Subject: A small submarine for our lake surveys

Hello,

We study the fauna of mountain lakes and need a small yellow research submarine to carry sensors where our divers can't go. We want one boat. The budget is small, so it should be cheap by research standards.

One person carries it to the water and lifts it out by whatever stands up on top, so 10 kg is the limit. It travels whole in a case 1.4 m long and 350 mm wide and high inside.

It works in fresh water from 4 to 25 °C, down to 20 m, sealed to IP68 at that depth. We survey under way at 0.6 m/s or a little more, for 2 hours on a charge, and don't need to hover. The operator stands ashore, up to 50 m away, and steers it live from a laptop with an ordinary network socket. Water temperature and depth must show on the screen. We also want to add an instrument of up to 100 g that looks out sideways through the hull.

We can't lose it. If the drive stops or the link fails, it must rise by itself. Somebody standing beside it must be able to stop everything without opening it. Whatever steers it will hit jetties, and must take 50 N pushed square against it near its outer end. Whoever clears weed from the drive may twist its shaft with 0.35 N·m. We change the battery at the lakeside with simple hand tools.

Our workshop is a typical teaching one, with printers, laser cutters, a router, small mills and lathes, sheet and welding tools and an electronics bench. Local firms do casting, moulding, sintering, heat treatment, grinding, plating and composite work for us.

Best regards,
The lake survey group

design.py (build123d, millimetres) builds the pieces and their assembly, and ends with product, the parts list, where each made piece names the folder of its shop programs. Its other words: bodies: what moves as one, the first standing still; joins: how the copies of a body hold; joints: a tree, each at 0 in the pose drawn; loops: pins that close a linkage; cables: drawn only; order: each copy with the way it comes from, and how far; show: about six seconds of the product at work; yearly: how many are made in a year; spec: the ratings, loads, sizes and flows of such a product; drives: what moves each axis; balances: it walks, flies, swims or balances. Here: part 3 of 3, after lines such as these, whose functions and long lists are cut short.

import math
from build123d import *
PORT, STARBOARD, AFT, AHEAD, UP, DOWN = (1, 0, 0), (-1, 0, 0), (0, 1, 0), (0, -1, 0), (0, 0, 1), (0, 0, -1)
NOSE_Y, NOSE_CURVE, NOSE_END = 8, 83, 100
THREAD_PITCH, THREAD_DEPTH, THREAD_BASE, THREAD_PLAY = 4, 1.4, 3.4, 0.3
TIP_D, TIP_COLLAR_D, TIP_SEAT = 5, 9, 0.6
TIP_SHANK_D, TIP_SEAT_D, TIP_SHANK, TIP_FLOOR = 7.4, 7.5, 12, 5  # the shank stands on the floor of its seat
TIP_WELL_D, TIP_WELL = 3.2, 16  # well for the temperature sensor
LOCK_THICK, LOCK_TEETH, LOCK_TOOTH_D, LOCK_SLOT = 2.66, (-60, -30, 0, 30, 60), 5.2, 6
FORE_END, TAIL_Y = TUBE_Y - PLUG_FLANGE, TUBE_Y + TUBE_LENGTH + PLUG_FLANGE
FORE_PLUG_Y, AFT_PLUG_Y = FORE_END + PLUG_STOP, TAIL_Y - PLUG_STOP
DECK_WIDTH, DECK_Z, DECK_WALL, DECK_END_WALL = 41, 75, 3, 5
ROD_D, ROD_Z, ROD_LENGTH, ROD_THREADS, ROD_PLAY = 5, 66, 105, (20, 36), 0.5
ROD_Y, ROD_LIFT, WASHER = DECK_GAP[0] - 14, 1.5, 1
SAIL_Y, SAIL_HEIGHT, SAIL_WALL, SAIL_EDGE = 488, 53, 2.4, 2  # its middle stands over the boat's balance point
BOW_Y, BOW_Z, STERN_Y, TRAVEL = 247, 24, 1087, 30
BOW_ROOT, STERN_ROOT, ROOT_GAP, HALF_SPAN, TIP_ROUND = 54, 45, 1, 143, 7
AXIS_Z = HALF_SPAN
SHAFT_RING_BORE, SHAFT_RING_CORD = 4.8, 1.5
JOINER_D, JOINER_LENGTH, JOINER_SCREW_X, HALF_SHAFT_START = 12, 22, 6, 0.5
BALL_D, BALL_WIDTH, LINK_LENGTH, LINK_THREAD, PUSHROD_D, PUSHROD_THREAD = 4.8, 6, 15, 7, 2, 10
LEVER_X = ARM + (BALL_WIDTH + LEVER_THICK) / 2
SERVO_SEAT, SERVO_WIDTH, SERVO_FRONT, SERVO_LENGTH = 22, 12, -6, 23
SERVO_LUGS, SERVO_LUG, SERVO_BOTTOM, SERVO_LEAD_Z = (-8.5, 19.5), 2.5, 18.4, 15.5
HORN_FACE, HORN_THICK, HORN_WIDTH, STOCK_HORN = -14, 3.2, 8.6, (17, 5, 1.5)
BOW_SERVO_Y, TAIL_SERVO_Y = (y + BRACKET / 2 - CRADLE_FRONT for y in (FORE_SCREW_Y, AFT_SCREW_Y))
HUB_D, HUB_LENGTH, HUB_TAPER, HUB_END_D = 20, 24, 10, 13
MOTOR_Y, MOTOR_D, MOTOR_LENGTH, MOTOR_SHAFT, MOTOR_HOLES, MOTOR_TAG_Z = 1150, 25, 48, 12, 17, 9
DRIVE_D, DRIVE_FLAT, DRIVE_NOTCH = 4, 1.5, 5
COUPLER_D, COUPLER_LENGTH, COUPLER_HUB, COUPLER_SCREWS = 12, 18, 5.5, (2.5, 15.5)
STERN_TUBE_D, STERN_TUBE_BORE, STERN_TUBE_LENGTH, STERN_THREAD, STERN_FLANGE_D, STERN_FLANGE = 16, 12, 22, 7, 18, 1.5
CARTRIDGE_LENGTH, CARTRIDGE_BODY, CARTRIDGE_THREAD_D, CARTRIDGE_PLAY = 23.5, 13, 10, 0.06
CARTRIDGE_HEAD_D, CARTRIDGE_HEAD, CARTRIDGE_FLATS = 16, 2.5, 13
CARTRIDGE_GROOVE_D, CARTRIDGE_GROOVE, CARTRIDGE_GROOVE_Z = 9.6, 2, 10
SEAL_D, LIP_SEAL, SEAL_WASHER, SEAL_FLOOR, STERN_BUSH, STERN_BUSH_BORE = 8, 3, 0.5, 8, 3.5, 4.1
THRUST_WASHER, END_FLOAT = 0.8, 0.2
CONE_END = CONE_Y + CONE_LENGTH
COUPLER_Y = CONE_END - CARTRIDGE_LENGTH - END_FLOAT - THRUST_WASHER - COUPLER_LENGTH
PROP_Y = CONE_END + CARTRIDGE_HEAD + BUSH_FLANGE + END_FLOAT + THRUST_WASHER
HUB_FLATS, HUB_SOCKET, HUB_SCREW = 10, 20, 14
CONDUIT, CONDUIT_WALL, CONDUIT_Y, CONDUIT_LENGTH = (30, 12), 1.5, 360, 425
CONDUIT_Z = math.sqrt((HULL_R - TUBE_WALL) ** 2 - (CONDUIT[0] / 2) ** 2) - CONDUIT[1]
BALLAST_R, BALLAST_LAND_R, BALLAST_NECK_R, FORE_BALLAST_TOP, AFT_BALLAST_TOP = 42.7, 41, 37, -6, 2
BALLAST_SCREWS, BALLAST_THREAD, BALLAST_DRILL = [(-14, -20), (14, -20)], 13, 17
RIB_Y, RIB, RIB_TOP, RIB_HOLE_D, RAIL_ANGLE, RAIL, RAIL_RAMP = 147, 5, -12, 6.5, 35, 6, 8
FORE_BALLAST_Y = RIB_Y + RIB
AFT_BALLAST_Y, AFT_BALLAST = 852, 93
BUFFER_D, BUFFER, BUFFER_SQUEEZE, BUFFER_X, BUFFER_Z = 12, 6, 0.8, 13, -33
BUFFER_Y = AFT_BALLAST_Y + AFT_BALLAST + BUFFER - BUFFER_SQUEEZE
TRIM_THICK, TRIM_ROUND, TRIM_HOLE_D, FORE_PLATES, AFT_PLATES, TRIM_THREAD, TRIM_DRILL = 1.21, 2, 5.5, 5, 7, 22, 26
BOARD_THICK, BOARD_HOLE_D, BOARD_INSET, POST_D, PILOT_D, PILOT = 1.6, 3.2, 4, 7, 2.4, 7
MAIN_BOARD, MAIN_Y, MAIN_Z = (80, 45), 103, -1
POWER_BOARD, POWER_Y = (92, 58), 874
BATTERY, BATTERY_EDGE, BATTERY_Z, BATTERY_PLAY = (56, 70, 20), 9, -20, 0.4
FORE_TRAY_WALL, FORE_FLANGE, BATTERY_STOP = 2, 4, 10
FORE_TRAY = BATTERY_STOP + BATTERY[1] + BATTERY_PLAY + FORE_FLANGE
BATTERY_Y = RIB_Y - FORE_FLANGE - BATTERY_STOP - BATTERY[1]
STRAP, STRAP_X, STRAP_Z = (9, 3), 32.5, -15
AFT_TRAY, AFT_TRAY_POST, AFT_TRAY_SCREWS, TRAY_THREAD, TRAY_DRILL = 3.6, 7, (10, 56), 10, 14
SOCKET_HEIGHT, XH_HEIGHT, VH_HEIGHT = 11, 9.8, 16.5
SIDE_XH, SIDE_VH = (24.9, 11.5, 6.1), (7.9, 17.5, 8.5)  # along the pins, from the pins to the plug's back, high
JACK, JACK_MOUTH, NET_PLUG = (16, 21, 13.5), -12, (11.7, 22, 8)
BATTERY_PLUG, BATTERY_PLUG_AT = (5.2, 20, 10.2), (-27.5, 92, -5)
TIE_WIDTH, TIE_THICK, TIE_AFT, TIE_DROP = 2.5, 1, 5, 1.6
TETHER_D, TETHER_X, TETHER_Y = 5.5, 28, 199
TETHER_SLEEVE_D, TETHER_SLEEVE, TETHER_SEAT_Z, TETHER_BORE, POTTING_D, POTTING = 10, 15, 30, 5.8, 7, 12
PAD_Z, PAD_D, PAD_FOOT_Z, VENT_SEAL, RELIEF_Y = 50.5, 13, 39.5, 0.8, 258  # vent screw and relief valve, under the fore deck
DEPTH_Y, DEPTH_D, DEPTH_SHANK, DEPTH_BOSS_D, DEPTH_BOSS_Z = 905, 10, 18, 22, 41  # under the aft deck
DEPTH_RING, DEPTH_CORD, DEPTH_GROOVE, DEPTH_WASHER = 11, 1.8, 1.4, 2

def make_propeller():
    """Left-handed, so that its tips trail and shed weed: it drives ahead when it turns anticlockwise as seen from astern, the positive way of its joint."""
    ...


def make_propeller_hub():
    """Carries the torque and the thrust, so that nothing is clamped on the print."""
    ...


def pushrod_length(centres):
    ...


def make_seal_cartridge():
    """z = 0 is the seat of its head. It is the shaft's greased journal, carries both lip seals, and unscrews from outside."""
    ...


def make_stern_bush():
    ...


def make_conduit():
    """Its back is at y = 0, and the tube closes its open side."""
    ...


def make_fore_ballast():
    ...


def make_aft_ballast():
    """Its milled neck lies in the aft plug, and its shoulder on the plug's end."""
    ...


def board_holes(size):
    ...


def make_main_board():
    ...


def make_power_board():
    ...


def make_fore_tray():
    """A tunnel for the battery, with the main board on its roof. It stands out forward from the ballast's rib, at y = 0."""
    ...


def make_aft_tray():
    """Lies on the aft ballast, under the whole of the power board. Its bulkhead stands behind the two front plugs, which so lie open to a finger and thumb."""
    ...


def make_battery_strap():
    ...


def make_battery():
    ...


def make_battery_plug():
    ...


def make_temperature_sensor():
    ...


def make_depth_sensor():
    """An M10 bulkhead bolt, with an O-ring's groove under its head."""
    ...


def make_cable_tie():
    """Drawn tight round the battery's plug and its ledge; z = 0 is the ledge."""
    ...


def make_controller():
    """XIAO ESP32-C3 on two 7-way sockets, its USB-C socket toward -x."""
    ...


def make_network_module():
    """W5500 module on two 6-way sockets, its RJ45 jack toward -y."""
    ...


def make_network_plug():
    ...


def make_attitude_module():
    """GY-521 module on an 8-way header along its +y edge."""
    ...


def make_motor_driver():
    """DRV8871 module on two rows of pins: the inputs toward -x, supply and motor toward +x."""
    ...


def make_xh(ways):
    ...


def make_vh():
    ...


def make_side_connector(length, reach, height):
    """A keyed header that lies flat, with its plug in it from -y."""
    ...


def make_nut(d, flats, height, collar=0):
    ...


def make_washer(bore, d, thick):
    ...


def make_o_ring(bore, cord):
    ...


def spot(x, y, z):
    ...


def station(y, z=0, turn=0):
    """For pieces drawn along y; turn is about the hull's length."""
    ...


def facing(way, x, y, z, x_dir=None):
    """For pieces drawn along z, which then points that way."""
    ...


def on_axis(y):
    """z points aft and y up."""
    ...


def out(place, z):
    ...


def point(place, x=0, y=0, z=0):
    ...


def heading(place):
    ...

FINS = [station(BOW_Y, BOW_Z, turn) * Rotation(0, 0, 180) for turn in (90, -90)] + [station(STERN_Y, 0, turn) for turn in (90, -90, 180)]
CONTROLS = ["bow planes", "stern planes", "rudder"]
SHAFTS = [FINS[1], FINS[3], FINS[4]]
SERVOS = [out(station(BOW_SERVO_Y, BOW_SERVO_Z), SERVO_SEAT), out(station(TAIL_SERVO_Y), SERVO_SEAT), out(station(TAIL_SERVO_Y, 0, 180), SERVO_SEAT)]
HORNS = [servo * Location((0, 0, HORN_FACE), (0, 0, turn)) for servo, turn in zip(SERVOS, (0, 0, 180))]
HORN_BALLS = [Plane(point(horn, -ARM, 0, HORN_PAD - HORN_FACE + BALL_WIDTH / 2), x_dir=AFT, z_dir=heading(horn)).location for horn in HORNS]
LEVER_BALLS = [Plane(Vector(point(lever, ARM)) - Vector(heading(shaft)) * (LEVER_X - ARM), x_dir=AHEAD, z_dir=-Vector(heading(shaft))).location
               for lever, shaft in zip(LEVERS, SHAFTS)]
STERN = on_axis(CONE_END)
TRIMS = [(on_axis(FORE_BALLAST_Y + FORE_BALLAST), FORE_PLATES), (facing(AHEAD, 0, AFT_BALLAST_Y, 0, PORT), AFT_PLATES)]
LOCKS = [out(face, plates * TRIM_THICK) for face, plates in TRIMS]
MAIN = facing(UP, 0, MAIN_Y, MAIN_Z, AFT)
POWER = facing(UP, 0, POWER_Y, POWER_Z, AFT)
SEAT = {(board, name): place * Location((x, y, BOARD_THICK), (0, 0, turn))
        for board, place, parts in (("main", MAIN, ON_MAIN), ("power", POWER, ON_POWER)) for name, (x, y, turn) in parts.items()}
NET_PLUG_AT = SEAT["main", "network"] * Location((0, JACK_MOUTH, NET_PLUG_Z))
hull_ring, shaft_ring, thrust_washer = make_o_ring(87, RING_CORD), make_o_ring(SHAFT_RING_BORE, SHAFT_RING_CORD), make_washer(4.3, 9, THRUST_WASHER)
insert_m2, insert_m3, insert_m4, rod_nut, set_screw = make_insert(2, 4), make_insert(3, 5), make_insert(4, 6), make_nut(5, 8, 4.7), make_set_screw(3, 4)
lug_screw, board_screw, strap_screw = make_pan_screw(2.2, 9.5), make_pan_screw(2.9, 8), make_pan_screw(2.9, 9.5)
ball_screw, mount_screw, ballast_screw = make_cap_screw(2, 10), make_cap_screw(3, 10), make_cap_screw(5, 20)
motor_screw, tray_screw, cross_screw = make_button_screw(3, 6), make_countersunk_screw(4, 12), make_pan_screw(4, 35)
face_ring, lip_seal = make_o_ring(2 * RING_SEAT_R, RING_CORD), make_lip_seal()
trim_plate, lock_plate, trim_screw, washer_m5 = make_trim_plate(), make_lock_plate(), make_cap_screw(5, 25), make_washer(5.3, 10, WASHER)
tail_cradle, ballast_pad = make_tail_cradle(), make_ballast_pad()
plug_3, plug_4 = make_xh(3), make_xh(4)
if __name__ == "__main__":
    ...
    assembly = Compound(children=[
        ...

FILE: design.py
        STERN * make_seal_cartridge(),  # Seal cartridge-1
        out(STERN, -CARTRIDGE_GROOVE_Z) * make_o_ring(9.5, SHAFT_RING_CORD),  # Cartridge O-ring-1
        *[out(STERN, n * (LIP_SEAL + SEAL_WASHER) - SEAL_FLOOR) * lip_seal for n in (0, 1)],  # Lip seal
        out(STERN, LIP_SEAL - SEAL_FLOOR) * make_washer(4.3, SEAL_D - 0.1, SEAL_WASHER),  # Seal washer-1
        out(STERN, CARTRIDGE_HEAD) * make_stern_bush(),  # Stern bush-1
        *[on_axis(y) * thrust_washer for y in (COUPLER_Y + COUPLER_LENGTH, PROP_Y - THRUST_WASHER)],  # Thrust washer
        station(PROP_Y) * make_propeller(),  # Propeller-1
        on_axis(PROP_Y) * make_propeller_hub(),  # Propeller hub-1
        facing(UP, 0, PROP_Y + HUB_SCREW, DRIVE_FLAT + 4) * set_screw,  # Set screw-10
        station(FORE_BALLAST_Y) * make_fore_ballast(),  # Fore ballast-1
        station(AFT_BALLAST_Y) * make_aft_ballast(),  # Aft ballast-1
        *[facing(AHEAD, x, RIB_Y - FORE_FLANGE, z) * ballast_screw for x, z in BALLAST_SCREWS],  # Ballast screw
        *[facing(AFT, side * BUFFER_X, BUFFER_Y, BUFFER_Z) * ballast_pad for side in (1, -1)],  # Ballast pad
        *[out(face, n * TRIM_THICK) * trim_plate for face, plates in TRIMS for n in range(plates)],  # Trim plate
        *[place * lock_plate for place in LOCKS],  # Lock plate
        *[place * Location((x, y, LOCK_THICK)) * washer_m5 for place in LOCKS for x, y in BALLAST_SCREWS],  # Trim washer
        *[place * Location((x, y, LOCK_THICK + WASHER)) * trim_screw for place in LOCKS for x, y in BALLAST_SCREWS],  # Trim screw
        facing(AFT, 0, CONDUIT_Y, CONDUIT_Z, STARBOARD) * make_conduit(),  # Conduit-1
        station(RIB_Y) * make_fore_tray(),  # Fore tray-1
        station(POWER_Y, AFT_BALLAST_TOP) * make_aft_tray(),  # Aft tray-1
        *[facing(UP, 0, AFT_BALLAST_Y + y, AFT_BALLAST_TOP + AFT_TRAY) * tray_screw for y in AFT_TRAY_SCREWS],  # Tray screw
        station(BATTERY_Y + BATTERY[1] / 2, BATTERY_Z) * make_battery(),  # Battery-1
        Location(spot(*BATTERY_PLUG_AT)) * make_battery_plug(),  # Battery plug-1
        Location(spot(*BATTERY_PLUG_AT)) * Location((0, TIE_AFT, 0)) * make_cable_tie(),  # Cable tie-1
        facing(AHEAD, 0, RIB_Y - FORE_TRAY, STRAP_Z, PORT) * make_battery_strap(),  # Battery strap-1
        MAIN * make_main_board(),  # Main board-1
        POWER * make_power_board(),  # Power board-1
        *[place * Location((x, y, BOARD_THICK)) * board_screw for place, size in ((MAIN, MAIN_BOARD), (POWER, POWER_BOARD)) for x, y in board_holes(size)],  # Board screw
        *[facing(AHEAD, side * STRAP_X, RIB_Y - FORE_TRAY - STRAP[1], STRAP_Z) * strap_screw for side in (1, -1)],  # Strap screw
        SEAT["main", "controller"] * make_controller(),  # Controller-1
        SEAT["main", "network"] * make_network_module(),  # Network module-1
        NET_PLUG_AT * make_network_plug(),  # Network plug-1
        SEAT["power", "attitude"] * make_attitude_module(),  # Attitude module-1
        SEAT["power", "driver"] * make_motor_driver(),  # Motor driver-1
        *[SEAT[key] * plug_3 for key in (("main", "bow"), ("power", "stern"), ("power", "rudder"))],  # Servo connector
        *[SEAT[key] * plug_4 for key in (("main", "probe"), ("power", "depth"))],  # Sensor connector
        SEAT["main", "loom"] * make_xh(9),  # Loom connector-1
        SEAT["power", "motor"] * make_vh(),  # Power connector-1
        SEAT["power", "loom"] * make_side_connector(*SIDE_XH),  # Loom side connector-1
        SEAT["power", "battery"] * make_side_connector(*SIDE_VH),  # Power side connector-1
        on_axis(NOSE_Y + TIP_SEAT + TIP_SHANK - TIP_WELL) * make_temperature_sensor(),  # Temperature sensor-1
        facing(UP, 0, DEPTH_Y, PAD_Z) * make_depth_sensor(),  # Depth sensor-1
        facing(UP, 0, DEPTH_Y, PAD_Z + DEPTH_GROOVE / 2) * make_o_ring(DEPTH_RING, DEPTH_CORD),  # Sensor O-ring-1
        facing(DOWN, 0, DEPTH_Y, DEPTH_BOSS_Z) * make_washer(10.5, 20, DEPTH_WASHER),  # Sensor washer-1
        facing(DOWN, 0, DEPTH_Y, DEPTH_BOSS_Z - DEPTH_WASHER, AFT) * make_nut(DEPTH_D, 16, 5),  # Sensor nut-1
    ])


def copies(name, *numbers):
    return [f"{name}-{n}" for n in numbers]


def put(names, way=None, travel=None, **more):
    step = {"put": [names] if isinstance(names, str) else names, **more}
    return {**step, "from": list(way), "travel": travel} if way else step


def group(name, *steps):
    return {"group": name, "steps": list(steps)}


def back(place):
    return [-v for v in heading(place)]


def gland_steps(n):
    way = heading(FINS[n - 1])
    return [put(f"Shaft gland-{n}", way, 35), put(f"Shaft O-ring-{n}", way, 12), put(f"Gland bush-{n}", way, 10)]


def servo_unit(n):
    inward, outward = back(SERVOS[n - 1]), heading(SERVOS[n - 1])
    cradle = [put("Servo cradle-1"), put("Insert M3-1", AHEAD, 8)] if n == 1 else [put(f"Tail cradle-{n - 1}")]
    return group(f"servo {n}", *cradle,
                 put([f"Servo case-{n}", f"Servo output-{n}"], PORT if n == 3 else STARBOARD, 20), put(copies("Lug screw", 2 * n - 1, 2 * n), inward, 15),
                 put(f"Servo horn-{n}", inward, 10), put(f"Horn screw-{n}", inward, 10), put(f"Insert M2-{n}", outward, 5))


def linkage(n):
    shaft = SHAFTS[n - 1]
    return group(f"linkage {n}", put(ROD_NAMES[n - 1]), put(f"Link nut-{n}", AHEAD, 12), put(f"Link nut-{n + 3}", AFT, 12),
                 put([f"Link eye-{n}", f"Link ball-{n}"], AHEAD, 10), put([f"Link eye-{n + 3}", f"Link ball-{n + 3}"], AFT, 10),
                 put(f"Lever-{n}", heading(shaft), 10), put(f"Ball screw-{n + 3}", back(shaft), 15))


def plug_unit(n, name, outward):
    inward = [-v for v in outward]
    return group(name.lower(), put(f"{name}-1"), put(f"Plug O-ring-{n}", outward, 28), put(f"Hull O-ring-{2 * n}", inward, 20), put(f"Hull O-ring-{2 * n - 1}", inward, 12))


def trim_steps(n, names, way):
    """The plates go in through the seated plug, and the lock plate last."""
    return [*[put(name, way, 60) for name in names], put(f"Lock plate-{n}", way, 60), *[put(copies(name, 2 * n - 1, 2 * n), way, 70) for name in ("Trim washer", "Trim screw")]]


def cable(d, finish, *corners):
    """Straight from corner to corner, each rounded to a little over three diameters."""
    corners = [Vector(c) for c in corners]
    ways = [(b - a).normalized() for a, b in zip(corners, corners[1:])]
    marks = [(corners[0], ways[0])]
    for corner, before, after in zip(corners[1:], ways, ways[1:]):
        reach = 3.1 * d * math.tan(math.radians(before.get_angle(after)) / 2)
        marks += [(corner - before * reach, before), (corner + after * reach, after)]
    marks.append((corners[-1], ways[-1]))
    return {"d": d, "finish": finish, "through": [["hull", [round(v, 2) for v in at], [round(v, 3) for v in way]] for at, way in marks]}


def rising(board, name, height, to_z, along=0):
    """The first two corners of a lead: its plug, and above that at to_z."""
    x, y, z = point(SEAT[board, name], along, 0, height)
    return [x, y, z], spot(x, y, to_z)


def lying(name, size, along=0):
    """The last two corners of a lead that comes down from the conduit to a plug at the power board's front edge."""
    x, y, z = point(SEAT["power", name], along, -size[1], size[2] / 2)
    return [x, AFT_PLUG_Y - 12, z], [x, y, z]


def service_coil(r, angles):
    """Lies in the fore plug, and pays out 250 mm or more when bow or tail is drawn off."""
    return [spot(r * math.sin(math.radians(a)), FORE_END + 2 + 36 * n / (len(angles) - 1), r * math.cos(math.radians(a))) for n, a in enumerate(angles)]


def in_conduit(x, d):
    z = CONDUIT_Z + CONDUIT_WALL + d / 2 + 0.1
    return spot(x, CONDUIT_Y - 10, z), spot(x, CONDUIT_Y + CONDUIT_LENGTH + 10, z)


def servo_lead(servo, *corners):
    """Ground, 5 V and pulses, side by side."""
    return [cable(1.1, colour + " rubber", point(servo, 1.2 * k * heading(servo)[2], SERVO_FRONT, SERVO_LEAD_Z),
                  *[Vector(c) + Vector(k, k, k * (c != corners[-1])) * 1.2 for c in (point(servo, 0, -14, SERVO_LEAD_Z), *corners)])
            for k, colour in ((-1, "brown"), (0, "red"), (1, "orange"))]


def battery_leads(side, colour):
    """From the pack to its plug, and from there through the conduit to the power board."""
    x, y, z = BATTERY_PLUG_AT
    z, reach = z + BATTERY_PLUG[2] / 2 + 2.5 * side, BATTERY_PLUG[1] / 2
    return [cable(2.2, colour, spot(-12 - 2 * side, BATTERY_Y, -24), spot(-12 - 2 * side, 48, -24), spot(-22 - 2 * side, 48, z), spot(x, 68, z), spot(x, y - reach, z)),
            cable(2.2, colour, spot(x, y + reach, z), spot(x, 128, z), spot(-31, 150, z + 6), spot(-31, 280, z + 6), *service_coil(21 + 1.5 * side, range(250, -741, -45)),
                  *in_conduit(-9 - 1.5 * side, 2.2), *lying("battery", SIDE_VH, -2 * side))]


def tether():
    """Its loop in the nose lets the fore tray draw out with the plug in."""
    x, y, z = point(NET_PLUG_AT, 0, 15 - NET_PLUG[1], NET_PLUG[2] / 2)
    inside = cable(TETHER_D, "black rubber", (x, y, z), (x + 18, y, z), (x + 18, 55, z), spot(-2, 55, 31), spot(-2, 116, 31), spot(20, 134, 29), spot(TETHER_X, TETHER_Y - 34, 4),
                   spot(TETHER_X, TETHER_Y, 4), spot(TETHER_X, TETHER_Y, TETHER_SEAT_Z + TETHER_SLEEVE))
    afloat = [Vector(spot(*p)) for p in TETHER_AFLOAT]
    inside["through"] += [["hull", list(b), [round(v, 3) for v in (c - a).normalized()]] for a, b, c in zip(afloat, afloat[1:], afloat[2:])]
    return inside


TETHER_AFLOAT = [(28, 199, 45), (28, 196, 62), (37, 197, 89), (55, 200, 103), (76, 201, 105), (99, 200, 96), (121, 196, 80), (143, 188, 58), (165, 176, 34),
                 (185, 163, 17), (209, 164, 6), (248, 184, 0), (290, 217, 0), (315, 251, 0), (337, 285, 0), (350, 295, 0), (365, 300, 0)]
NOSE_COIL = [spot(0, 33, 13)] + [spot(x, 34 + k, z) for k, (x, z) in enumerate([(13, 13), (13, -13), (-13, -13), (-13, 13)] * 3)]
POLES = [(1, "red rubber"), (-1, "black rubber")]
YELLOW, BLACK = "#f0bd08 plastic", "#15171b plastic"
STAINLESS, HARD_STAINLESS, BRASS, ACETAL = "stainless steel 316", "stainless steel 420", "brass C360", "acetal (POM)"
SERVO = "metal-geared mini servo 23 x 12 x 29, 5 V 1 A, 0.3 N m (Savox SH-0255MG) with its horn"
GEAR_MOTOR = "gear motor 25 x 48, 12 V 20 W, 9.7:1, 1000 rpm, stalls at 5 A and 0.38 N m, 4 mm D shaft"
BALL_LINK = "ball link M2, 4.8 mm ball"
PLATE_NAMES = copies("Trim plate", *range(1, FORE_PLATES + AFT_PLATES + 1))
ROD_NAMES = ["Bow pushrod-1", "Tail pushrod-1", "Tail pushrod-2"]
FIN_NAMES = copies("Bow plane", 1, 2) + copies("Tail fin", 1, 2, 3)
SHAFT_NAMES = copies("Bow shaft", 1, 2) + copies("Stern shaft", 1, 2) + ["Rudder stock-1"]
SERVO_JOINTS = ["bow servo", "stern servo", "rudder servo"]
ON_POWER_NAMES = ["Attitude module-1", "Motor driver-1", *copies("Servo connector", 2, 3), "Sensor connector-2", "Power connector-1", "Loom side connector-1", "Power side connector-1"]


def made(name, material, finish, **more):
    return {name: {"folder": name.lower().replace(" ", "_"), "material": material, "finish": finish, **more}}


def thread(male, d, pitch, start, end):
    return {"male": male, "d": d, "pitch": pitch, "from": list(start), "to": list(end)}


def rod_threads(d, pitch, length, first, last):
    return [thread(True, d, pitch, (0, 0, 0), (0, 0, first)), thread(True, d, pitch, (0, 0, length - last), (0, 0, length))]


def unit(name, finish, material, grams, **more):
    return {"bought": name, "finish": finish, "material": material, "grams": grams, **more}


product = {
    "name": "Research submarine",
    "yearly": 1,
    "pieces": {
        **{k: v for name in ("Forward section", "Nose", "Tail section", "Tail cone", "Sail", "Bow plane", "Tail fin", "Servo cradle", "Tail cradle", "Servo horn", "Fore tray")
           for k, v in made(name, "PLA", YELLOW).items()},
        **{k: v for name in ("Fore collar", "Aft collar", "Lift collar", "Aft tray", "Battery strap", "Magnet key") for k, v in made(name, "PLA", BLACK).items()},
        **made("Fore deck", "PA12", BLACK),
        **made("Aft deck", "PA12", BLACK),
        **made("Motor mount", "aluminium 6061-T6", "aluminium"),
        **made("Propeller", "PLA", "white plastic"),
        **made("Hull tube", "acrylic", "clear"),
        **made("Fore plug", "PVC", BLACK, folder="end_plug"),
        **made("Aft plug", "PVC", BLACK, folder="end_plug"),
        **made("Gland bush", ACETAL, BLACK),
        **made("Nose tip", STAINLESS, "stainless steel"),
        **made("Tether sleeve", "PVC", "#3a3d45 plastic"),
        **made("Tie rod", STAINLESS, "stainless steel", threads=rod_threads(ROD_D, 0.8, ROD_LENGTH, *ROD_THREADS)),
        **made("Tie spring", "stainless steel 304", "stainless steel"),
        **made("Bow shaft", HARD_STAINLESS, "stainless steel"),
        **made("Stern shaft", HARD_STAINLESS, "stainless steel"),
        **made("Rudder stock", HARD_STAINLESS, "stainless steel"),
        **made("Propeller shaft", HARD_STAINLESS, "stainless steel"),
        **made("Shaft gland", BRASS, "brass"),
        **made("Lever", BRASS, "brass"),
        **made("Propeller hub", BRASS, "brass"),
        **made("Plane joiner", BRASS, "brass"),
        **made("Stern tube", BRASS, "brass", threads=[thread(False, CARTRIDGE_THREAD_D, 1, (0, 0, -STERN_TUBE_LENGTH), (0, 0, STERN_THREAD - STERN_TUBE_LENGTH))]),
        **made("Seal cartridge", "phosphor bronze", "bronze", threads=[thread(True, CARTRIDGE_THREAD_D, 1, (0, 0, -CARTRIDGE_LENGTH), (0, 0, -CARTRIDGE_BODY - 1.5))]),
        **made("Stern bush", ACETAL, BLACK),
        **made("Conduit", "acrylic", "clear"),
        **made("Trim plate", "steel DC01", "blackened steel"),
        **made("Lock plate", "steel DC01", "blackened steel"),
        **made("Bow pushrod", "brass C260", "brass", threads=rod_threads(PUSHROD_D, 0.4, pushrod_length(BOW_Y - BOW_SERVO_Y), PUSHROD_THREAD, PUSHROD_THREAD)),
        **made("Tail pushrod", "brass C260", "brass", threads=rod_threads(PUSHROD_D, 0.4, pushrod_length(STERN_Y - TAIL_SERVO_Y), PUSHROD_THREAD, PUSHROD_THREAD)),
        **made("Fore ballast", "phosphor bronze", "grey paint"),
        **made("Aft ballast", "phosphor bronze", "grey paint"),
        **made("Main board", "FR4", "copper"),
        **made("Power board", "FR4", "copper"),
        "Nose O-ring": {"bought": "ORING 94x3", "material": "rubber NBR"},  # 50 Shore A and greased, so that two hands screw the nose home with 3 N m
        "Plug O-ring": {"bought": "ORING 94x3", "material": "rubber NBR"},
        "Hull O-ring": {"bought": "ORING 87x3", "material": "rubber NBR"},
        "Cone O-ring": {"bought": "ORING 89x2", "material": "rubber NBR"},
        "Shaft O-ring": {"bought": "ORING 4.8x1.5", "material": "rubber NBR"},
        "Tip O-ring": {"bought": "ORING 4.8x1.5", "material": "rubber NBR"},
        "Cartridge O-ring": {"bought": "ORING 9.5x1.5", "material": "rubber NBR"},
        "Sensor O-ring": {"bought": "ORING 11x1.8", "material": "rubber NBR"},
        # Two in tandem, with grease between them; the washer backs the outer one
        "Lip seal": unit("rotary lip seal 4 x 8 x 3 with a short pressure lip, 10 bar, NBR", "black rubber", "rubber NBR", 0.2),
        "Seal washer": unit("small washer ISO 7092 M4, stainless", "stainless steel", STAINLESS, 0.15),
        "Coupler": unit("flexible beam coupling 12 x 18, 4 mm bores, 0.4 N m, takes 0.15 mm of offset", "aluminium", "aluminium 7075-T6", 4.5,
                        threads=[thread(False, 3, 0.5, (0, COUPLER_D / 2, z), (0, DRIVE_D / 2, z)) for z in COUPLER_SCREWS]),
        "Magnet": {"bought": "MAGNET 8x20"},
        "Keeper": {"bought": "ISO7089 M5", "material": "stainless steel 430"},
        "Tether potting": unit("marine epoxy potting compound", "#3a3d45 plastic", "resin", 0.2),
        "Tether clamp": unit("one-ear clamp 5.3 to 6.5, stainless", "stainless steel", STAINLESS, 0.6),
        "Sail foam": unit("two-part polyurethane resin that foams closed-cell, 130 kg/m3", "white plastic", "resin", 17),
        "Cable tie": unit("cable tie 2.5 x 100", "black plastic", "PA6", 0.2),
        "Sensor nut": {"bought": "ISO4035 M10"},  # 1.5 N m, no more than seats the head: 750 N, 3.3 MPa on the print
        "Sensor washer": {"bought": "ISO7089 M10"},
        # All three rod nuts are locked on the tie rod. Bow and tail are pushed home by hand; a spanner then screws the rod into the fore deck's lock nut
        # until the front nut meets that deck, and more torque adds no pull
        "Rod nut": {"bought": "ISO4032 M5", "material": STAINLESS, "finish": "blackened steel"},
        "Lock nut": {"bought": "ISO7040 M5", "material": STAINLESS, "finish": "blackened steel"},
        "Spring washer": {"bought": "ISO7089 M5", "material": STAINLESS},
        "Trim washer": {"bought": "ISO7089 M5", "finish": "blackened steel"},
        "Ballast pad": {"bought": "FOOT 12x6"},
        "Link nut": {"bought": "ISO4032 M2"},
        "Thrust washer": {"bought": "ISO7089 M4", "material": STAINLESS},
        "Vent washer": unit("sealing washer 4 x 8 x 1, NBR", "black rubber", "rubber NBR", 0.1),
        "Vent screw": {"bought": "ISO7045 M4x6", "material": STAINLESS},  # opened before the nose or a deck comes off, and shut last
        "Valve washer": unit("sealing washer 5 x 9 x 1, NBR", "black rubber", "rubber NBR", 0.1),
        # 0.15 bar is 100 N on each plug, which the tie spring and the rings' friction hold
        "Relief valve": unit("miniature relief valve M5, stainless, NBR seat, opens outward at 0.15 bar, holds 10 bar from outside", "stainless steel", STAINLESS, 6,
                             threads=[thread(True, 5, 0.8, (0, 0, -6), (0, 0, 0))]),
        "Deck screw": {"bought": "ISO7045 M4x16", "material": STAINLESS, "finish": "blackened steel"},
        "Cross screw": {"bought": "ISO7045 M4x35", "material": STAINLESS, "finish": "blackened steel"},
        "Cone screw": {"bought": "ISO7045 M4x16", "material": STAINLESS},
        "Sail screw": {"bought": "ISO7045 M4x10", "material": STAINLESS},
        "Horn screw": {"bought": "ISO7045 M2.5x6"},
        "Lug screw": {"bought": "TAPPING 2.2x9.5"},
        "Board screw": {"bought": "TAPPING 2.9x8"},
        "Strap screw": {"bought": "TAPPING 2.9x9.5"},
        "Ball screw": {"bought": "ISO4762 M2x10"},
        "Cradle screw": {"bought": "ISO4762 M3x16"},
        "Mount screw": {"bought": "ISO4762 M3x10"},
        "Foot screw": {"bought": "ISO4762 M3x10"},
        "Ballast screw": {"bought": "ISO4762 M5x20"},
        "Trim screw": {"bought": "ISO4762 M5x25"},
        "Motor screw": {"bought": "ISO7380 M3x6"},
        "Tray screw": {"bought": "ISO10642 M4x12"},
        "Set screw": {"bought": "ISO4026 M3x4", "material": STAINLESS},
        "Insert M2": {"bought": "INSERT M2x4"},
        "Insert M3": {"bought": "INSERT M3x5"},
        "Insert M4": {"bought": "INSERT M4x6"},
        "Insert M5": {"bought": "INSERT M5x8"},
        "Servo case": unit(SERVO, "black plastic", "ABS", 14),
        "Servo output": unit(SERVO, "white plastic", "PA6", 2, threads=[thread(False, 2.5, 0.45, (0, 0, HORN_FACE - STOCK_HORN[2]), (0, 0, HORN_FACE + 5))]),
        "Link ball": unit(BALL_LINK, "brass", BRASS, 0.4),
        "Link eye": unit(BALL_LINK, "black plastic", "PA6", 0.3, threads=[thread(False, PUSHROD_D, 0.4, (LINK_LENGTH, 0, 0), (LINK_LENGTH - LINK_THREAD - 1.5, 0, 0))]),
        "Motor body": unit(GEAR_MOTOR, "zinc steel", "steel DC01", 80, threads=[thread(False, 3, 0.5, (0, y, 0), (0, y, -6)) for y in (MOTOR_HOLES / 2, -MOTOR_HOLES / 2)]),
        "Motor shaft": unit(GEAR_MOTOR, "steel", "steel C45", 2),
        "Battery": unit("lithium-ion battery pack 3S 18650, 11.1 V 3.5 Ah 8 A, with protection board, 10 A fuse and thermistor", "blue plastic", "PVC", 155),
        "Battery plug": unit("XT30 plug and socket, 15 A", "yellow plastic", "PA6", 2),
        "Controller": unit("XIAO ESP32-C3 module 5 V 0.5 W on sockets", "dark grey plastic", "FR4", 5),
        "Network module": unit("W5500 Ethernet module 3.3 V 0.5 W with RJ45 jack, on sockets", "nickel", "FR4", 10),
        "Network plug": unit("RJ45 plug", "clear", "PC", 2),
        "Attitude module": unit("GY-521 inertial sensor module 5 V, I2C at 3.3 V", "blue plastic", "FR4", 2),
        "Motor driver": unit("DRV8871 motor driver module 6.5 to 45 V 3.6 A, with interlock and thermal cut-out, limited to 1.9 A by 33k", "blue plastic", "FR4", 3),
        # Each header and the plug in it are drawn as one piece
        "Servo connector": unit("JST XH 3-way header and plug, 3 A", "white plastic", "PA6", 0.6),
        "Sensor connector": unit("JST XH 4-way header and plug, 3 A", "white plastic", "PA6", 0.7),
        "Loom connector": unit("JST XH 9-way header and plug, 3 A", "white plastic", "PA6", 1.5),
        "Power connector": unit("JST VH 2-way header and plug, 10 A", "white plastic", "PA6", 1.5),
        "Loom side connector": unit("JST XH 9-way side-entry header and plug, 3 A", "black plastic", "PA6", 1.5),
        "Power side connector": unit("JST VH 2-way side-entry header and plug, 10 A", "black plastic", "PA6", 1.5),
        "Temperature sensor": unit("TMP117 temperature probe 3 x 18, 3.3 V, I2C", "black plastic", "PA6", 1),
        "Depth sensor": unit("MS5837-30BA pressure sensor in an M10 bulkhead bolt, 3.3 V, I2C", "stainless steel", STAINLESS, 18,
                             threads=[thread(True, DEPTH_D, 1.5, (0, 0, -DEPTH_SHANK), (0, 0, -2))]),
    },
    "bodies": {
        "hull": ["Forward section-1"],
        "bow planes": [*copies("Bow shaft", 1, 2), *copies("Bow plane", 1, 2), "Plane joiner-1", "Lever-1", *copies("Set screw", 1, 6, 7), "Link ball-4", "Ball screw-4"],
        "stern planes": [*copies("Stern shaft", 1, 2), *copies("Tail fin", 1, 2), "Plane joiner-2", "Lever-2", *copies("Set screw", 2, 8, 9), "Link ball-5", "Ball screw-5"],
        "rudder": ["Rudder stock-1", "Tail fin-3", "Lever-3", "Set screw-3", "Link ball-6", "Ball screw-6"],
        **{joint + " horn": [f"{name}-{n}" for name in ("Servo output", "Servo horn", "Horn screw", "Insert M2", "Link ball", "Ball screw")]
           for n, joint in enumerate(SERVO_JOINTS, 1)},
        **{name + " pushrod": [rod, *copies("Link eye", n, n + 3), *copies("Link nut", n, n + 3)] for n, (name, rod) in enumerate(zip(CONTROLS, ROD_NAMES), 1)},
        "propeller": ["Propeller shaft-1", "Propeller-1", "Propeller hub-1", "Coupler-1", "Motor shaft-1", *copies("Set screw", 4, 5, 10), *copies("Thrust washer", 1, 2)],
    },
    "joins": [
        ["Nose tip-1", "Nose-1", "glue"], ["Temperature sensor-1", "Nose tip-1", "glue"], ["Tether sleeve-1", "Forward section-1", "glue"],
        ["Tether potting-1", "Tether sleeve-1", "glue"], ["Sail foam-1", "Sail-1", "glue"], ["Conduit-1", "Hull tube-1", "glue"], ["Propeller hub-1", "Propeller-1", "glue"],
        ["Magnet-1", "Magnet key-1", "glue"], ["Keeper-1", "Aft collar-1", "glue"], ["Magnet-1", "Keeper-1", "magnet"],
        *[[name, "Tail section-1", "glue"] for name in copies("Ballast pad", 1, 2)],
        # The clamp is crimped on the tether, and bedded in epoxy against twist
        ["Tether clamp-1", "Forward section-1", "glue"], ["Cable tie-1", "Fore tray-1", "tie"], ["Cable tie-1", "Battery plug-1", "tie"],
        # The stern tube is bonded with the motor mount as its jig, and the glands with a bar through them
        ["Stern tube-1", "Tail cone-1", "glue"], *[[name, "Seal cartridge-1", "press"] for name in ("Lip seal-1", "Lip seal-2", "Stern bush-1")],
        *[[f"Shaft gland-{n}", "Forward section-1" if n < 3 else "Tail cone-1", "glue"] for n in range(1, 6)],
        # Should a bush creep loose, the blade's root keeps it in
        *[[f"Gland bush-{n}", f"Shaft gland-{n}", "press"] for n in range(1, 6)],
        *[[name, shaft, "glue"] for name, shaft in zip(FIN_NAMES, SHAFT_NAMES)],
        # The inserts are knurled and melted in, not pressed cold
        *[[f"Insert M4-{n}", host + "-1", "press"] for n, host in enumerate(["Forward section"] * 2 + ["Tail section"] * 2 + ["Sail"] * 2
                                                                            + ["Forward section", "Fore collar", "Aft collar", "Lift collar"] + ["Tail cone"] * 4, 1)],
        ["Insert M5-1", "Forward section-1", "press"], ["Insert M3-1", "Servo cradle-1", "press"], *[[f"Insert M3-{n}", "Tail cone-1", "press"] for n in range(2, 9)],
        *[[f"Insert M2-{n}", f"Servo horn-{n}", "press"] for n in (1, 2, 3)],
        # Only sockets and headers are soldered; the modules and plugs that are drawn with them pull off
        *[[name, "Main board-1", "solder"] for name in ("Controller-1", "Network module-1", "Servo connector-1", "Sensor connector-1", "Loom connector-1")],
        *[[name, "Power board-1", "solder"] for name in ON_POWER_NAMES],
        ["Network plug-1", "Network module-1", "snap"],
    ],
    "joints": [
        *[{"name": name, "type": "hinge", "on": "hull", "moves": name, "at": point(shaft, z=LEVER_X), "axis": heading(shaft), "range": [-TRAVEL, TRAVEL]}
          for name, shaft in zip(CONTROLS, SHAFTS)],
        *[{"name": name, "type": "hinge", "on": "hull", "moves": name + " horn", "at": point(horn), "axis": heading(horn), "range": [-TRAVEL, TRAVEL]}
          for name, horn in zip(SERVO_JOINTS, HORNS)],
        *[{"name": name + " link", "type": "ball", "on": servo + " horn", "moves": name + " pushrod", "at": point(ball), "axis": heading(ball)}
          for name, servo, ball in zip(CONTROLS, SERVO_JOINTS, HORN_BALLS)],
        {"name": "propeller", "type": "hinge", "on": "hull", "moves": "propeller", "at": spot(0, CONE_END, 0), "axis": list(AFT)},
    ],
    "loops": [{"between": [name + " pushrod", name], "type": "ball", "at": point(ball), "axis": heading(ball)} for name, ball in zip(CONTROLS, LEVER_BALLS)],
    "drives": [
        # Each servo turns its horn, and the blade follows 1:1 through the pushrod; the drive is listed at the blade
        *[{"joint": name, "by": [f"Servo case-{n}", f"Servo output-{n}"], "rated": 0.12, "peak": 0.3, "speed": 375, "brake": False} for n, name in enumerate(CONTROLS, 1)],
        # The driver's current limit sets the propeller's peak
        {"joint": "propeller", "by": ["Motor body-1", "Motor shaft-1"], "rated": 0.09, "peak": 0.13, "speed": 5500, "brake": False},
    ],
    "balances": True,  # it floats and swims; ashore it lies in a cradle, which is no part of it

    # Rails
    #   11.1 V, 4 A at most: battery, 6.3 A fuse and a transistor switch on the power board. The magnet key holds a plain reed shut, and that the switch:
    #     pulling the key out of the aft collar is the stop button, and cuts every drive.
    #   5 V, 5 A: XL4015 on the power board, for the servos, the attitude module and, through the loom, the controller.
    #     A Schottky diode on the main board feeds the controller, so that its USB socket neither drives the servos nor meets the converter.
    #   3.3 V, 0.2 A: AMS1117 on the main board, for the network module and the depth and temperature sensors.
    # Loads
    #   Motor, 1.4 A at full thrust: the driver module on the power board, by the red and black leads. It limits a stall to 1.9 A, or 9 W, which warms the mount by 25 K.
    #     An INA237 in the driver's supply reads the battery's voltage and the driver's current. The controller stops a propeller whose draw doesn't fit its duty,
    #     warns the operator at 10.5 V, turns the boat up at 9.9 V or 20 m, and lets the motor coast when the link drops.
    #   Stern and rudder servos, each with its potentiometer: their own leads to the power board, pulses through the loom.
    #   Bow servo and nose temperature sensor: their own leads to the main board.
    #   Depth sensor by its lead, attitude module on its header, and the INA237: I2C through the loom.
    #   Tether: Ethernet only, neutrally buoyant, to the operator ashore; a clamp under its seat takes the pull off the potting.
    # Every lead lies in a loop, so that nose, trays, bow and tail draw off far enough to bare their plugs.
    "cables": [
        tether(),
        cable(5.5, "black rubber", *rising("main", "loom", XH_HEIGHT, 28.5), spot(14, 160, 27), spot(16, 200, 14), spot(16, 274, 14), *service_coil(30, range(70, 701, 45)),
              *in_conduit(4, 5.5), *lying("loom", SIDE_XH)),
        *[lead for side, colour in POLES for lead in battery_leads(side, colour)],
        cable(2, "grey rubber", spot(0, NOSE_Y + TIP_SHANK + 2.5, 0), spot(0, 33, 0), *NOSE_COIL, spot(6, 62, 17),
              *reversed(rising("main", "probe", XH_HEIGHT, 17))),
        *servo_lead(SERVOS[0], spot(-13, BOW_SERVO_Y - 14, 31), spot(-13, 100, 31), spot(-11, 92, 21), *reversed(rising("main", "bow", XH_HEIGHT, 21))),
        *servo_lead(SERVOS[1], spot(14, TAIL_SERVO_Y - 14, 37), spot(14, 962, 30), spot(22, 945, 25), spot(22, 876, 25), spot(9, 876, 25), spot(7, 904, 25),
                    *reversed(rising("power", "stern", XH_HEIGHT, 26))),
        *servo_lead(SERVOS[2], spot(11.2, TAIL_SERVO_Y - 14, -37.5), spot(11.2, 962, -17), spot(-26, 958, -14), spot(-34, 948, 19), spot(-34, 881, 21), spot(-23, 881, 22),
                    spot(-23, 915, 27), *reversed(rising("power", "rudder", XH_HEIGHT, 27))),
        cable(2, "grey rubber", spot(0, DEPTH_Y, PAD_Z - DEPTH_SHANK), spot(0, DEPTH_Y, 25), spot(2, 866, 25), spot(-12, 866, 25), spot(-12, 894, 26),
              *reversed(rising("power", "depth", XH_HEIGHT, 27.5))),
        *[cable(1.8, colour, spot(0, MOTOR_Y - MOTOR_LENGTH - 4, side * MOTOR_TAG_Z), spot(0, 1075, side * MOTOR_TAG_Z), spot(24, 1015, side * 2), spot(33 - 2 * side, 950, 14),
                spot(33 - 2 * side, 883, 14), spot(25 - 2 * side, 883, 33), *reversed(rising("power", "motor", VH_HEIGHT, 34, 2 * side)))
          for side, colour in POLES],
    ],
    "order": [
        put("Hull tube-1"), put("Conduit-1", AHEAD, 490),
        group("lift collar", put("Lift collar-1"), put("Insert M4-10", STARBOARD, 8)), put("@lift collar", AHEAD, 290),
        group("fore collar", put("Fore collar-1"), put("Insert M4-8", STARBOARD, 8)), put("@fore collar", AHEAD, 30),
        group("aft collar", put("Aft collar-1"), put("Insert M4-9", STARBOARD, 8), put("Keeper-1", AHEAD, 36)), put("@aft collar", AFT, 30),
        group("tail",
              put("Tail cone-1"), put(copies("Insert M3", 6, 7, 8), AHEAD, 105),
              put(copies("Insert M4", 11, 12, 13, 14) + copies("Insert M3", 2, 3, 4, 5), AHEAD, 10),
              *gland_steps(3), *gland_steps(4), *gland_steps(5), put("Stern tube-1", AFT, 30),
              group("drive", put(["Motor body-1", "Motor shaft-1"]), put("Motor mount-1", AFT, 45), put(copies("Motor screw", 1, 2), AFT, 40),
                    put("Coupler-1", AFT, 32), put("Set screw-4", UP, 12), put("Propeller shaft-1", AFT, 22), put("Set screw-5", UP, 12), put("Thrust washer-1", AFT, 55)),
              put("@drive", AHEAD, 195), put(copies("Mount screw", 1, 2, 3), AHEAD, 105),
              group("cartridge", put("Seal cartridge-1"), put("Cartridge O-ring-1", AHEAD, 16), put("Lip seal-1", AFT, 12), put("Seal washer-1", AFT, 10),
                    put("Lip seal-2", AFT, 10), put("Stern bush-1", AFT, 6)),
              put("@cartridge", AFT, 50),
              # Levers and joiner slide onto shafts that already stand in their glands
              put("Rudder stock-1", DOWN, 45), linkage(3), put("@linkage 3", path=[[0, 0, 13], [0, -70, 0]]), put("Set screw-3", AHEAD, 120),
              put("Stern shaft-2", STARBOARD, 50), linkage(2), put("@linkage 2", path=[[23.5, 0, 0], [0, -70, 0]]),
              put("Plane joiner-2", path=[[JOINER_LENGTH / 2, 0, 0], [0, -125, 0]]), put("Stern shaft-1", PORT, 50), put(copies("Set screw", 2, 8, 9), AHEAD, 120),
              # Both servos are screwed to the cone, linked and set in the open, before the tail section covers them
              *[step for n in (3, 2) for step in (servo_unit(n), put(f"@servo {n}", AHEAD, 65), put(copies("Foot screw", 2 * n - 3, 2 * n - 2), AHEAD, 80),
                                                  put(f"Ball screw-{n}", heading(SERVOS[n - 1]), 35))],
              group("tail section", put("Tail section-1"), put(copies("Insert M4", 3, 4), UP, 18), put(copies("Ballast pad", 1, 2), AHEAD, 100), put("Cone O-ring-1", AFT, 6)),
              put("@tail section", AHEAD, 100), put(copies("Cone screw", 1, 2, 3, 4), AHEAD, 190),
              group("depth sensor", put("Depth sensor-1"), put("Sensor O-ring-1", DOWN, 22)), put("@depth sensor", UP, 22),
              put("Sensor washer-1", DOWN, 12), put("Sensor nut-1", DOWN, 12),
              group("aft ballast", put("Aft ballast-1"), put("Aft tray-1", UP, 20), put(copies("Tray screw", 1, 2), UP, 20),
                    group("power board", put("Power board-1"), put(ON_POWER_NAMES, UP, 10)), put("@power board", path=[[0, 0, 1], [0, 27, 0], [0, 0, 35]]),
                    put(copies("Board screw", 5, 6, 7, 8), UP, 20)),
              put("@aft ballast", AHEAD, 120), plug_unit(2, "Aft plug", AFT), put("@aft plug", AHEAD, 58, lead=THREAD_PITCH, at=spot(0, TAIL_Y, 0)),
              *trim_steps(2, PLATE_NAMES[FORE_PLATES:], AHEAD)),
        put("@tail", AFT, 50),
        group("bow",
              put("Forward section-1"), put([*copies("Insert M4", 1, 2, 7), "Insert M5-1", "Tether sleeve-1"], UP, 20), put("Tether potting-1", in_place="poured"),
              put("Tether clamp-1", DOWN, 10), put("Valve washer-1", UP, 10), put("Relief valve-1", UP, 10), *gland_steps(1), *gland_steps(2),
              group("bow drive", linkage(1), put("@linkage 1"), servo_unit(1), put("@servo 1", PORT, 45), put("Ball screw-1", UP, 35)),
              put("@bow drive", AFT, 115), put("Cradle screw-1", AHEAD, 110), put("Bow shaft-2", STARBOARD, 60),
              put("Plane joiner-1", path=[[JOINER_LENGTH / 2, 0, 0], [0, 60, 0]]), put("Bow shaft-1", PORT, 60), put(copies("Set screw", 1, 6, 7), AFT, 55),
              put("Fore ballast-1", AFT, 150),
              group("main board", put("Fore tray-1"), put("Main board-1", UP, 10),
                    put(["Controller-1", "Network module-1", "Servo connector-1", "Sensor connector-1", "Loom connector-1"], UP, 10),
                    put(copies("Board screw", 1, 2, 3, 4), UP, 20), put("Network plug-1", PORT, 20), put("Battery plug-1", UP, 15), put("Cable tie-1", in_place="tied")),
              put("@main board", AHEAD, 70), put(copies("Ballast screw", 1, 2), AHEAD, 110),
              put("Battery-1", AHEAD, 75), put("Battery strap-1", AHEAD, 10), put(copies("Strap screw", 1, 2), AHEAD, 15),
              plug_unit(1, "Fore plug", AHEAD), put("@fore plug", AFT, 24, lead=THREAD_PITCH, at=spot(0, FORE_END, 0)), *trim_steps(1, PLATE_NAMES[:FORE_PLATES], AFT)),
        put("@bow", AHEAD, 40),
        put("Nose O-ring-1", AHEAD, 45),
        group("nose", put("Nose-1"), group("tip", put("Nose tip-1"), put("Tip O-ring-1", AFT, 6), put("Temperature sensor-1", AFT, 20)), put("@tip", AHEAD, 18)),
        put("@nose", AHEAD, 44, lead=THREAD_PITCH, at=spot(0, NOSE_END, 0)),
        group("decks",
              put("Fore deck-1"), group("sail", put("Sail-1"), put(copies("Insert M4", 5, 6), DOWN, 10), put("Sail foam-1", in_place="poured")),
              put("@sail", UP, 10), put(copies("Sail screw", 1, 2), DOWN, 30), put("Lock nut-1", DOWN, 30),
              group("aft deck", put("Tie rod-1"), put("Rod nut-3", AHEAD, 20), put("Rod nut-1", AFT, 36), put("Aft deck-1", AFT, 30), put("Spring washer-1", AFT, 25),
                    put("Tie spring-1", AFT, 25), put("Spring washer-2", AFT, 12), put("Rod nut-2", AFT, 12)), put("@aft deck", AFT, 16)),
        put("@decks", UP, 30), put(copies("Deck screw", 1, 2, 3, 4), UP, 20), put(copies("Cross screw", 1, 2, 3), STARBOARD, 40),
        put("Vent washer-1", UP, 30), put("Vent screw-1", UP, 35),
        *[put(name, heading(fin), 45) for name, fin in zip(FIN_NAMES, FINS)],
        # The hub is set against a 0.2 mm feeler, which gives the shaft its end float
        group("propeller", put("Propeller-1"), put("Propeller hub-1", AHEAD, 22)), put("Thrust washer-2", AFT, 30), put("@propeller", AFT, 30), put("Set screw-10", UP, 12),
        group("key", put("Magnet key-1"), put("Magnet-1", AFT, 22)), put("@key", AHEAD, 35),
    ],
    "show": [
        {"move": {"propeller": 540}, "seconds": 1, "steady": True},
        {"move": {"propeller": 1260, "bow planes": -25, "stern planes": 25}, "seconds": 1.3, "steady": True},
        {"move": {"propeller": 1980, "bow planes": 0, "stern planes": 0, "rudder": 28}, "seconds": 1.3, "steady": True},
        {"move": {"propeller": 2700, "bow planes": 25, "stern planes": -25, "rudder": -28}, "seconds": 1.3, "steady": True},
        {"move": {"propeller": 3240, "bow planes": 0, "stern planes": 0, "rudder": 0}, "seconds": 1.1, "steady": True},
    ],
    "spec": {"grams": 9000, "size": [2 * HALF_SPAN, PROP_Y + HUB_LENGTH, AXIS_Z + DECK_Z + SAIL_HEIGHT], "volts": 11.1, "watts": 15, "ip": 68, "run_hours": 2,
             "loads": [{"on": "Tail fin-3", "newtons": 50, "way": list(PORT), "at": spot(0, STERN_Y, 5 - HALF_SPAN)},
                       {"on": "Bow plane-1", "newtons": 50, "way": list(DOWN), "at": spot(HALF_SPAN - 5, BOW_Y, BOW_Z)},
                       {"joint": "propeller", "newton_metres": 0.35}]},
}
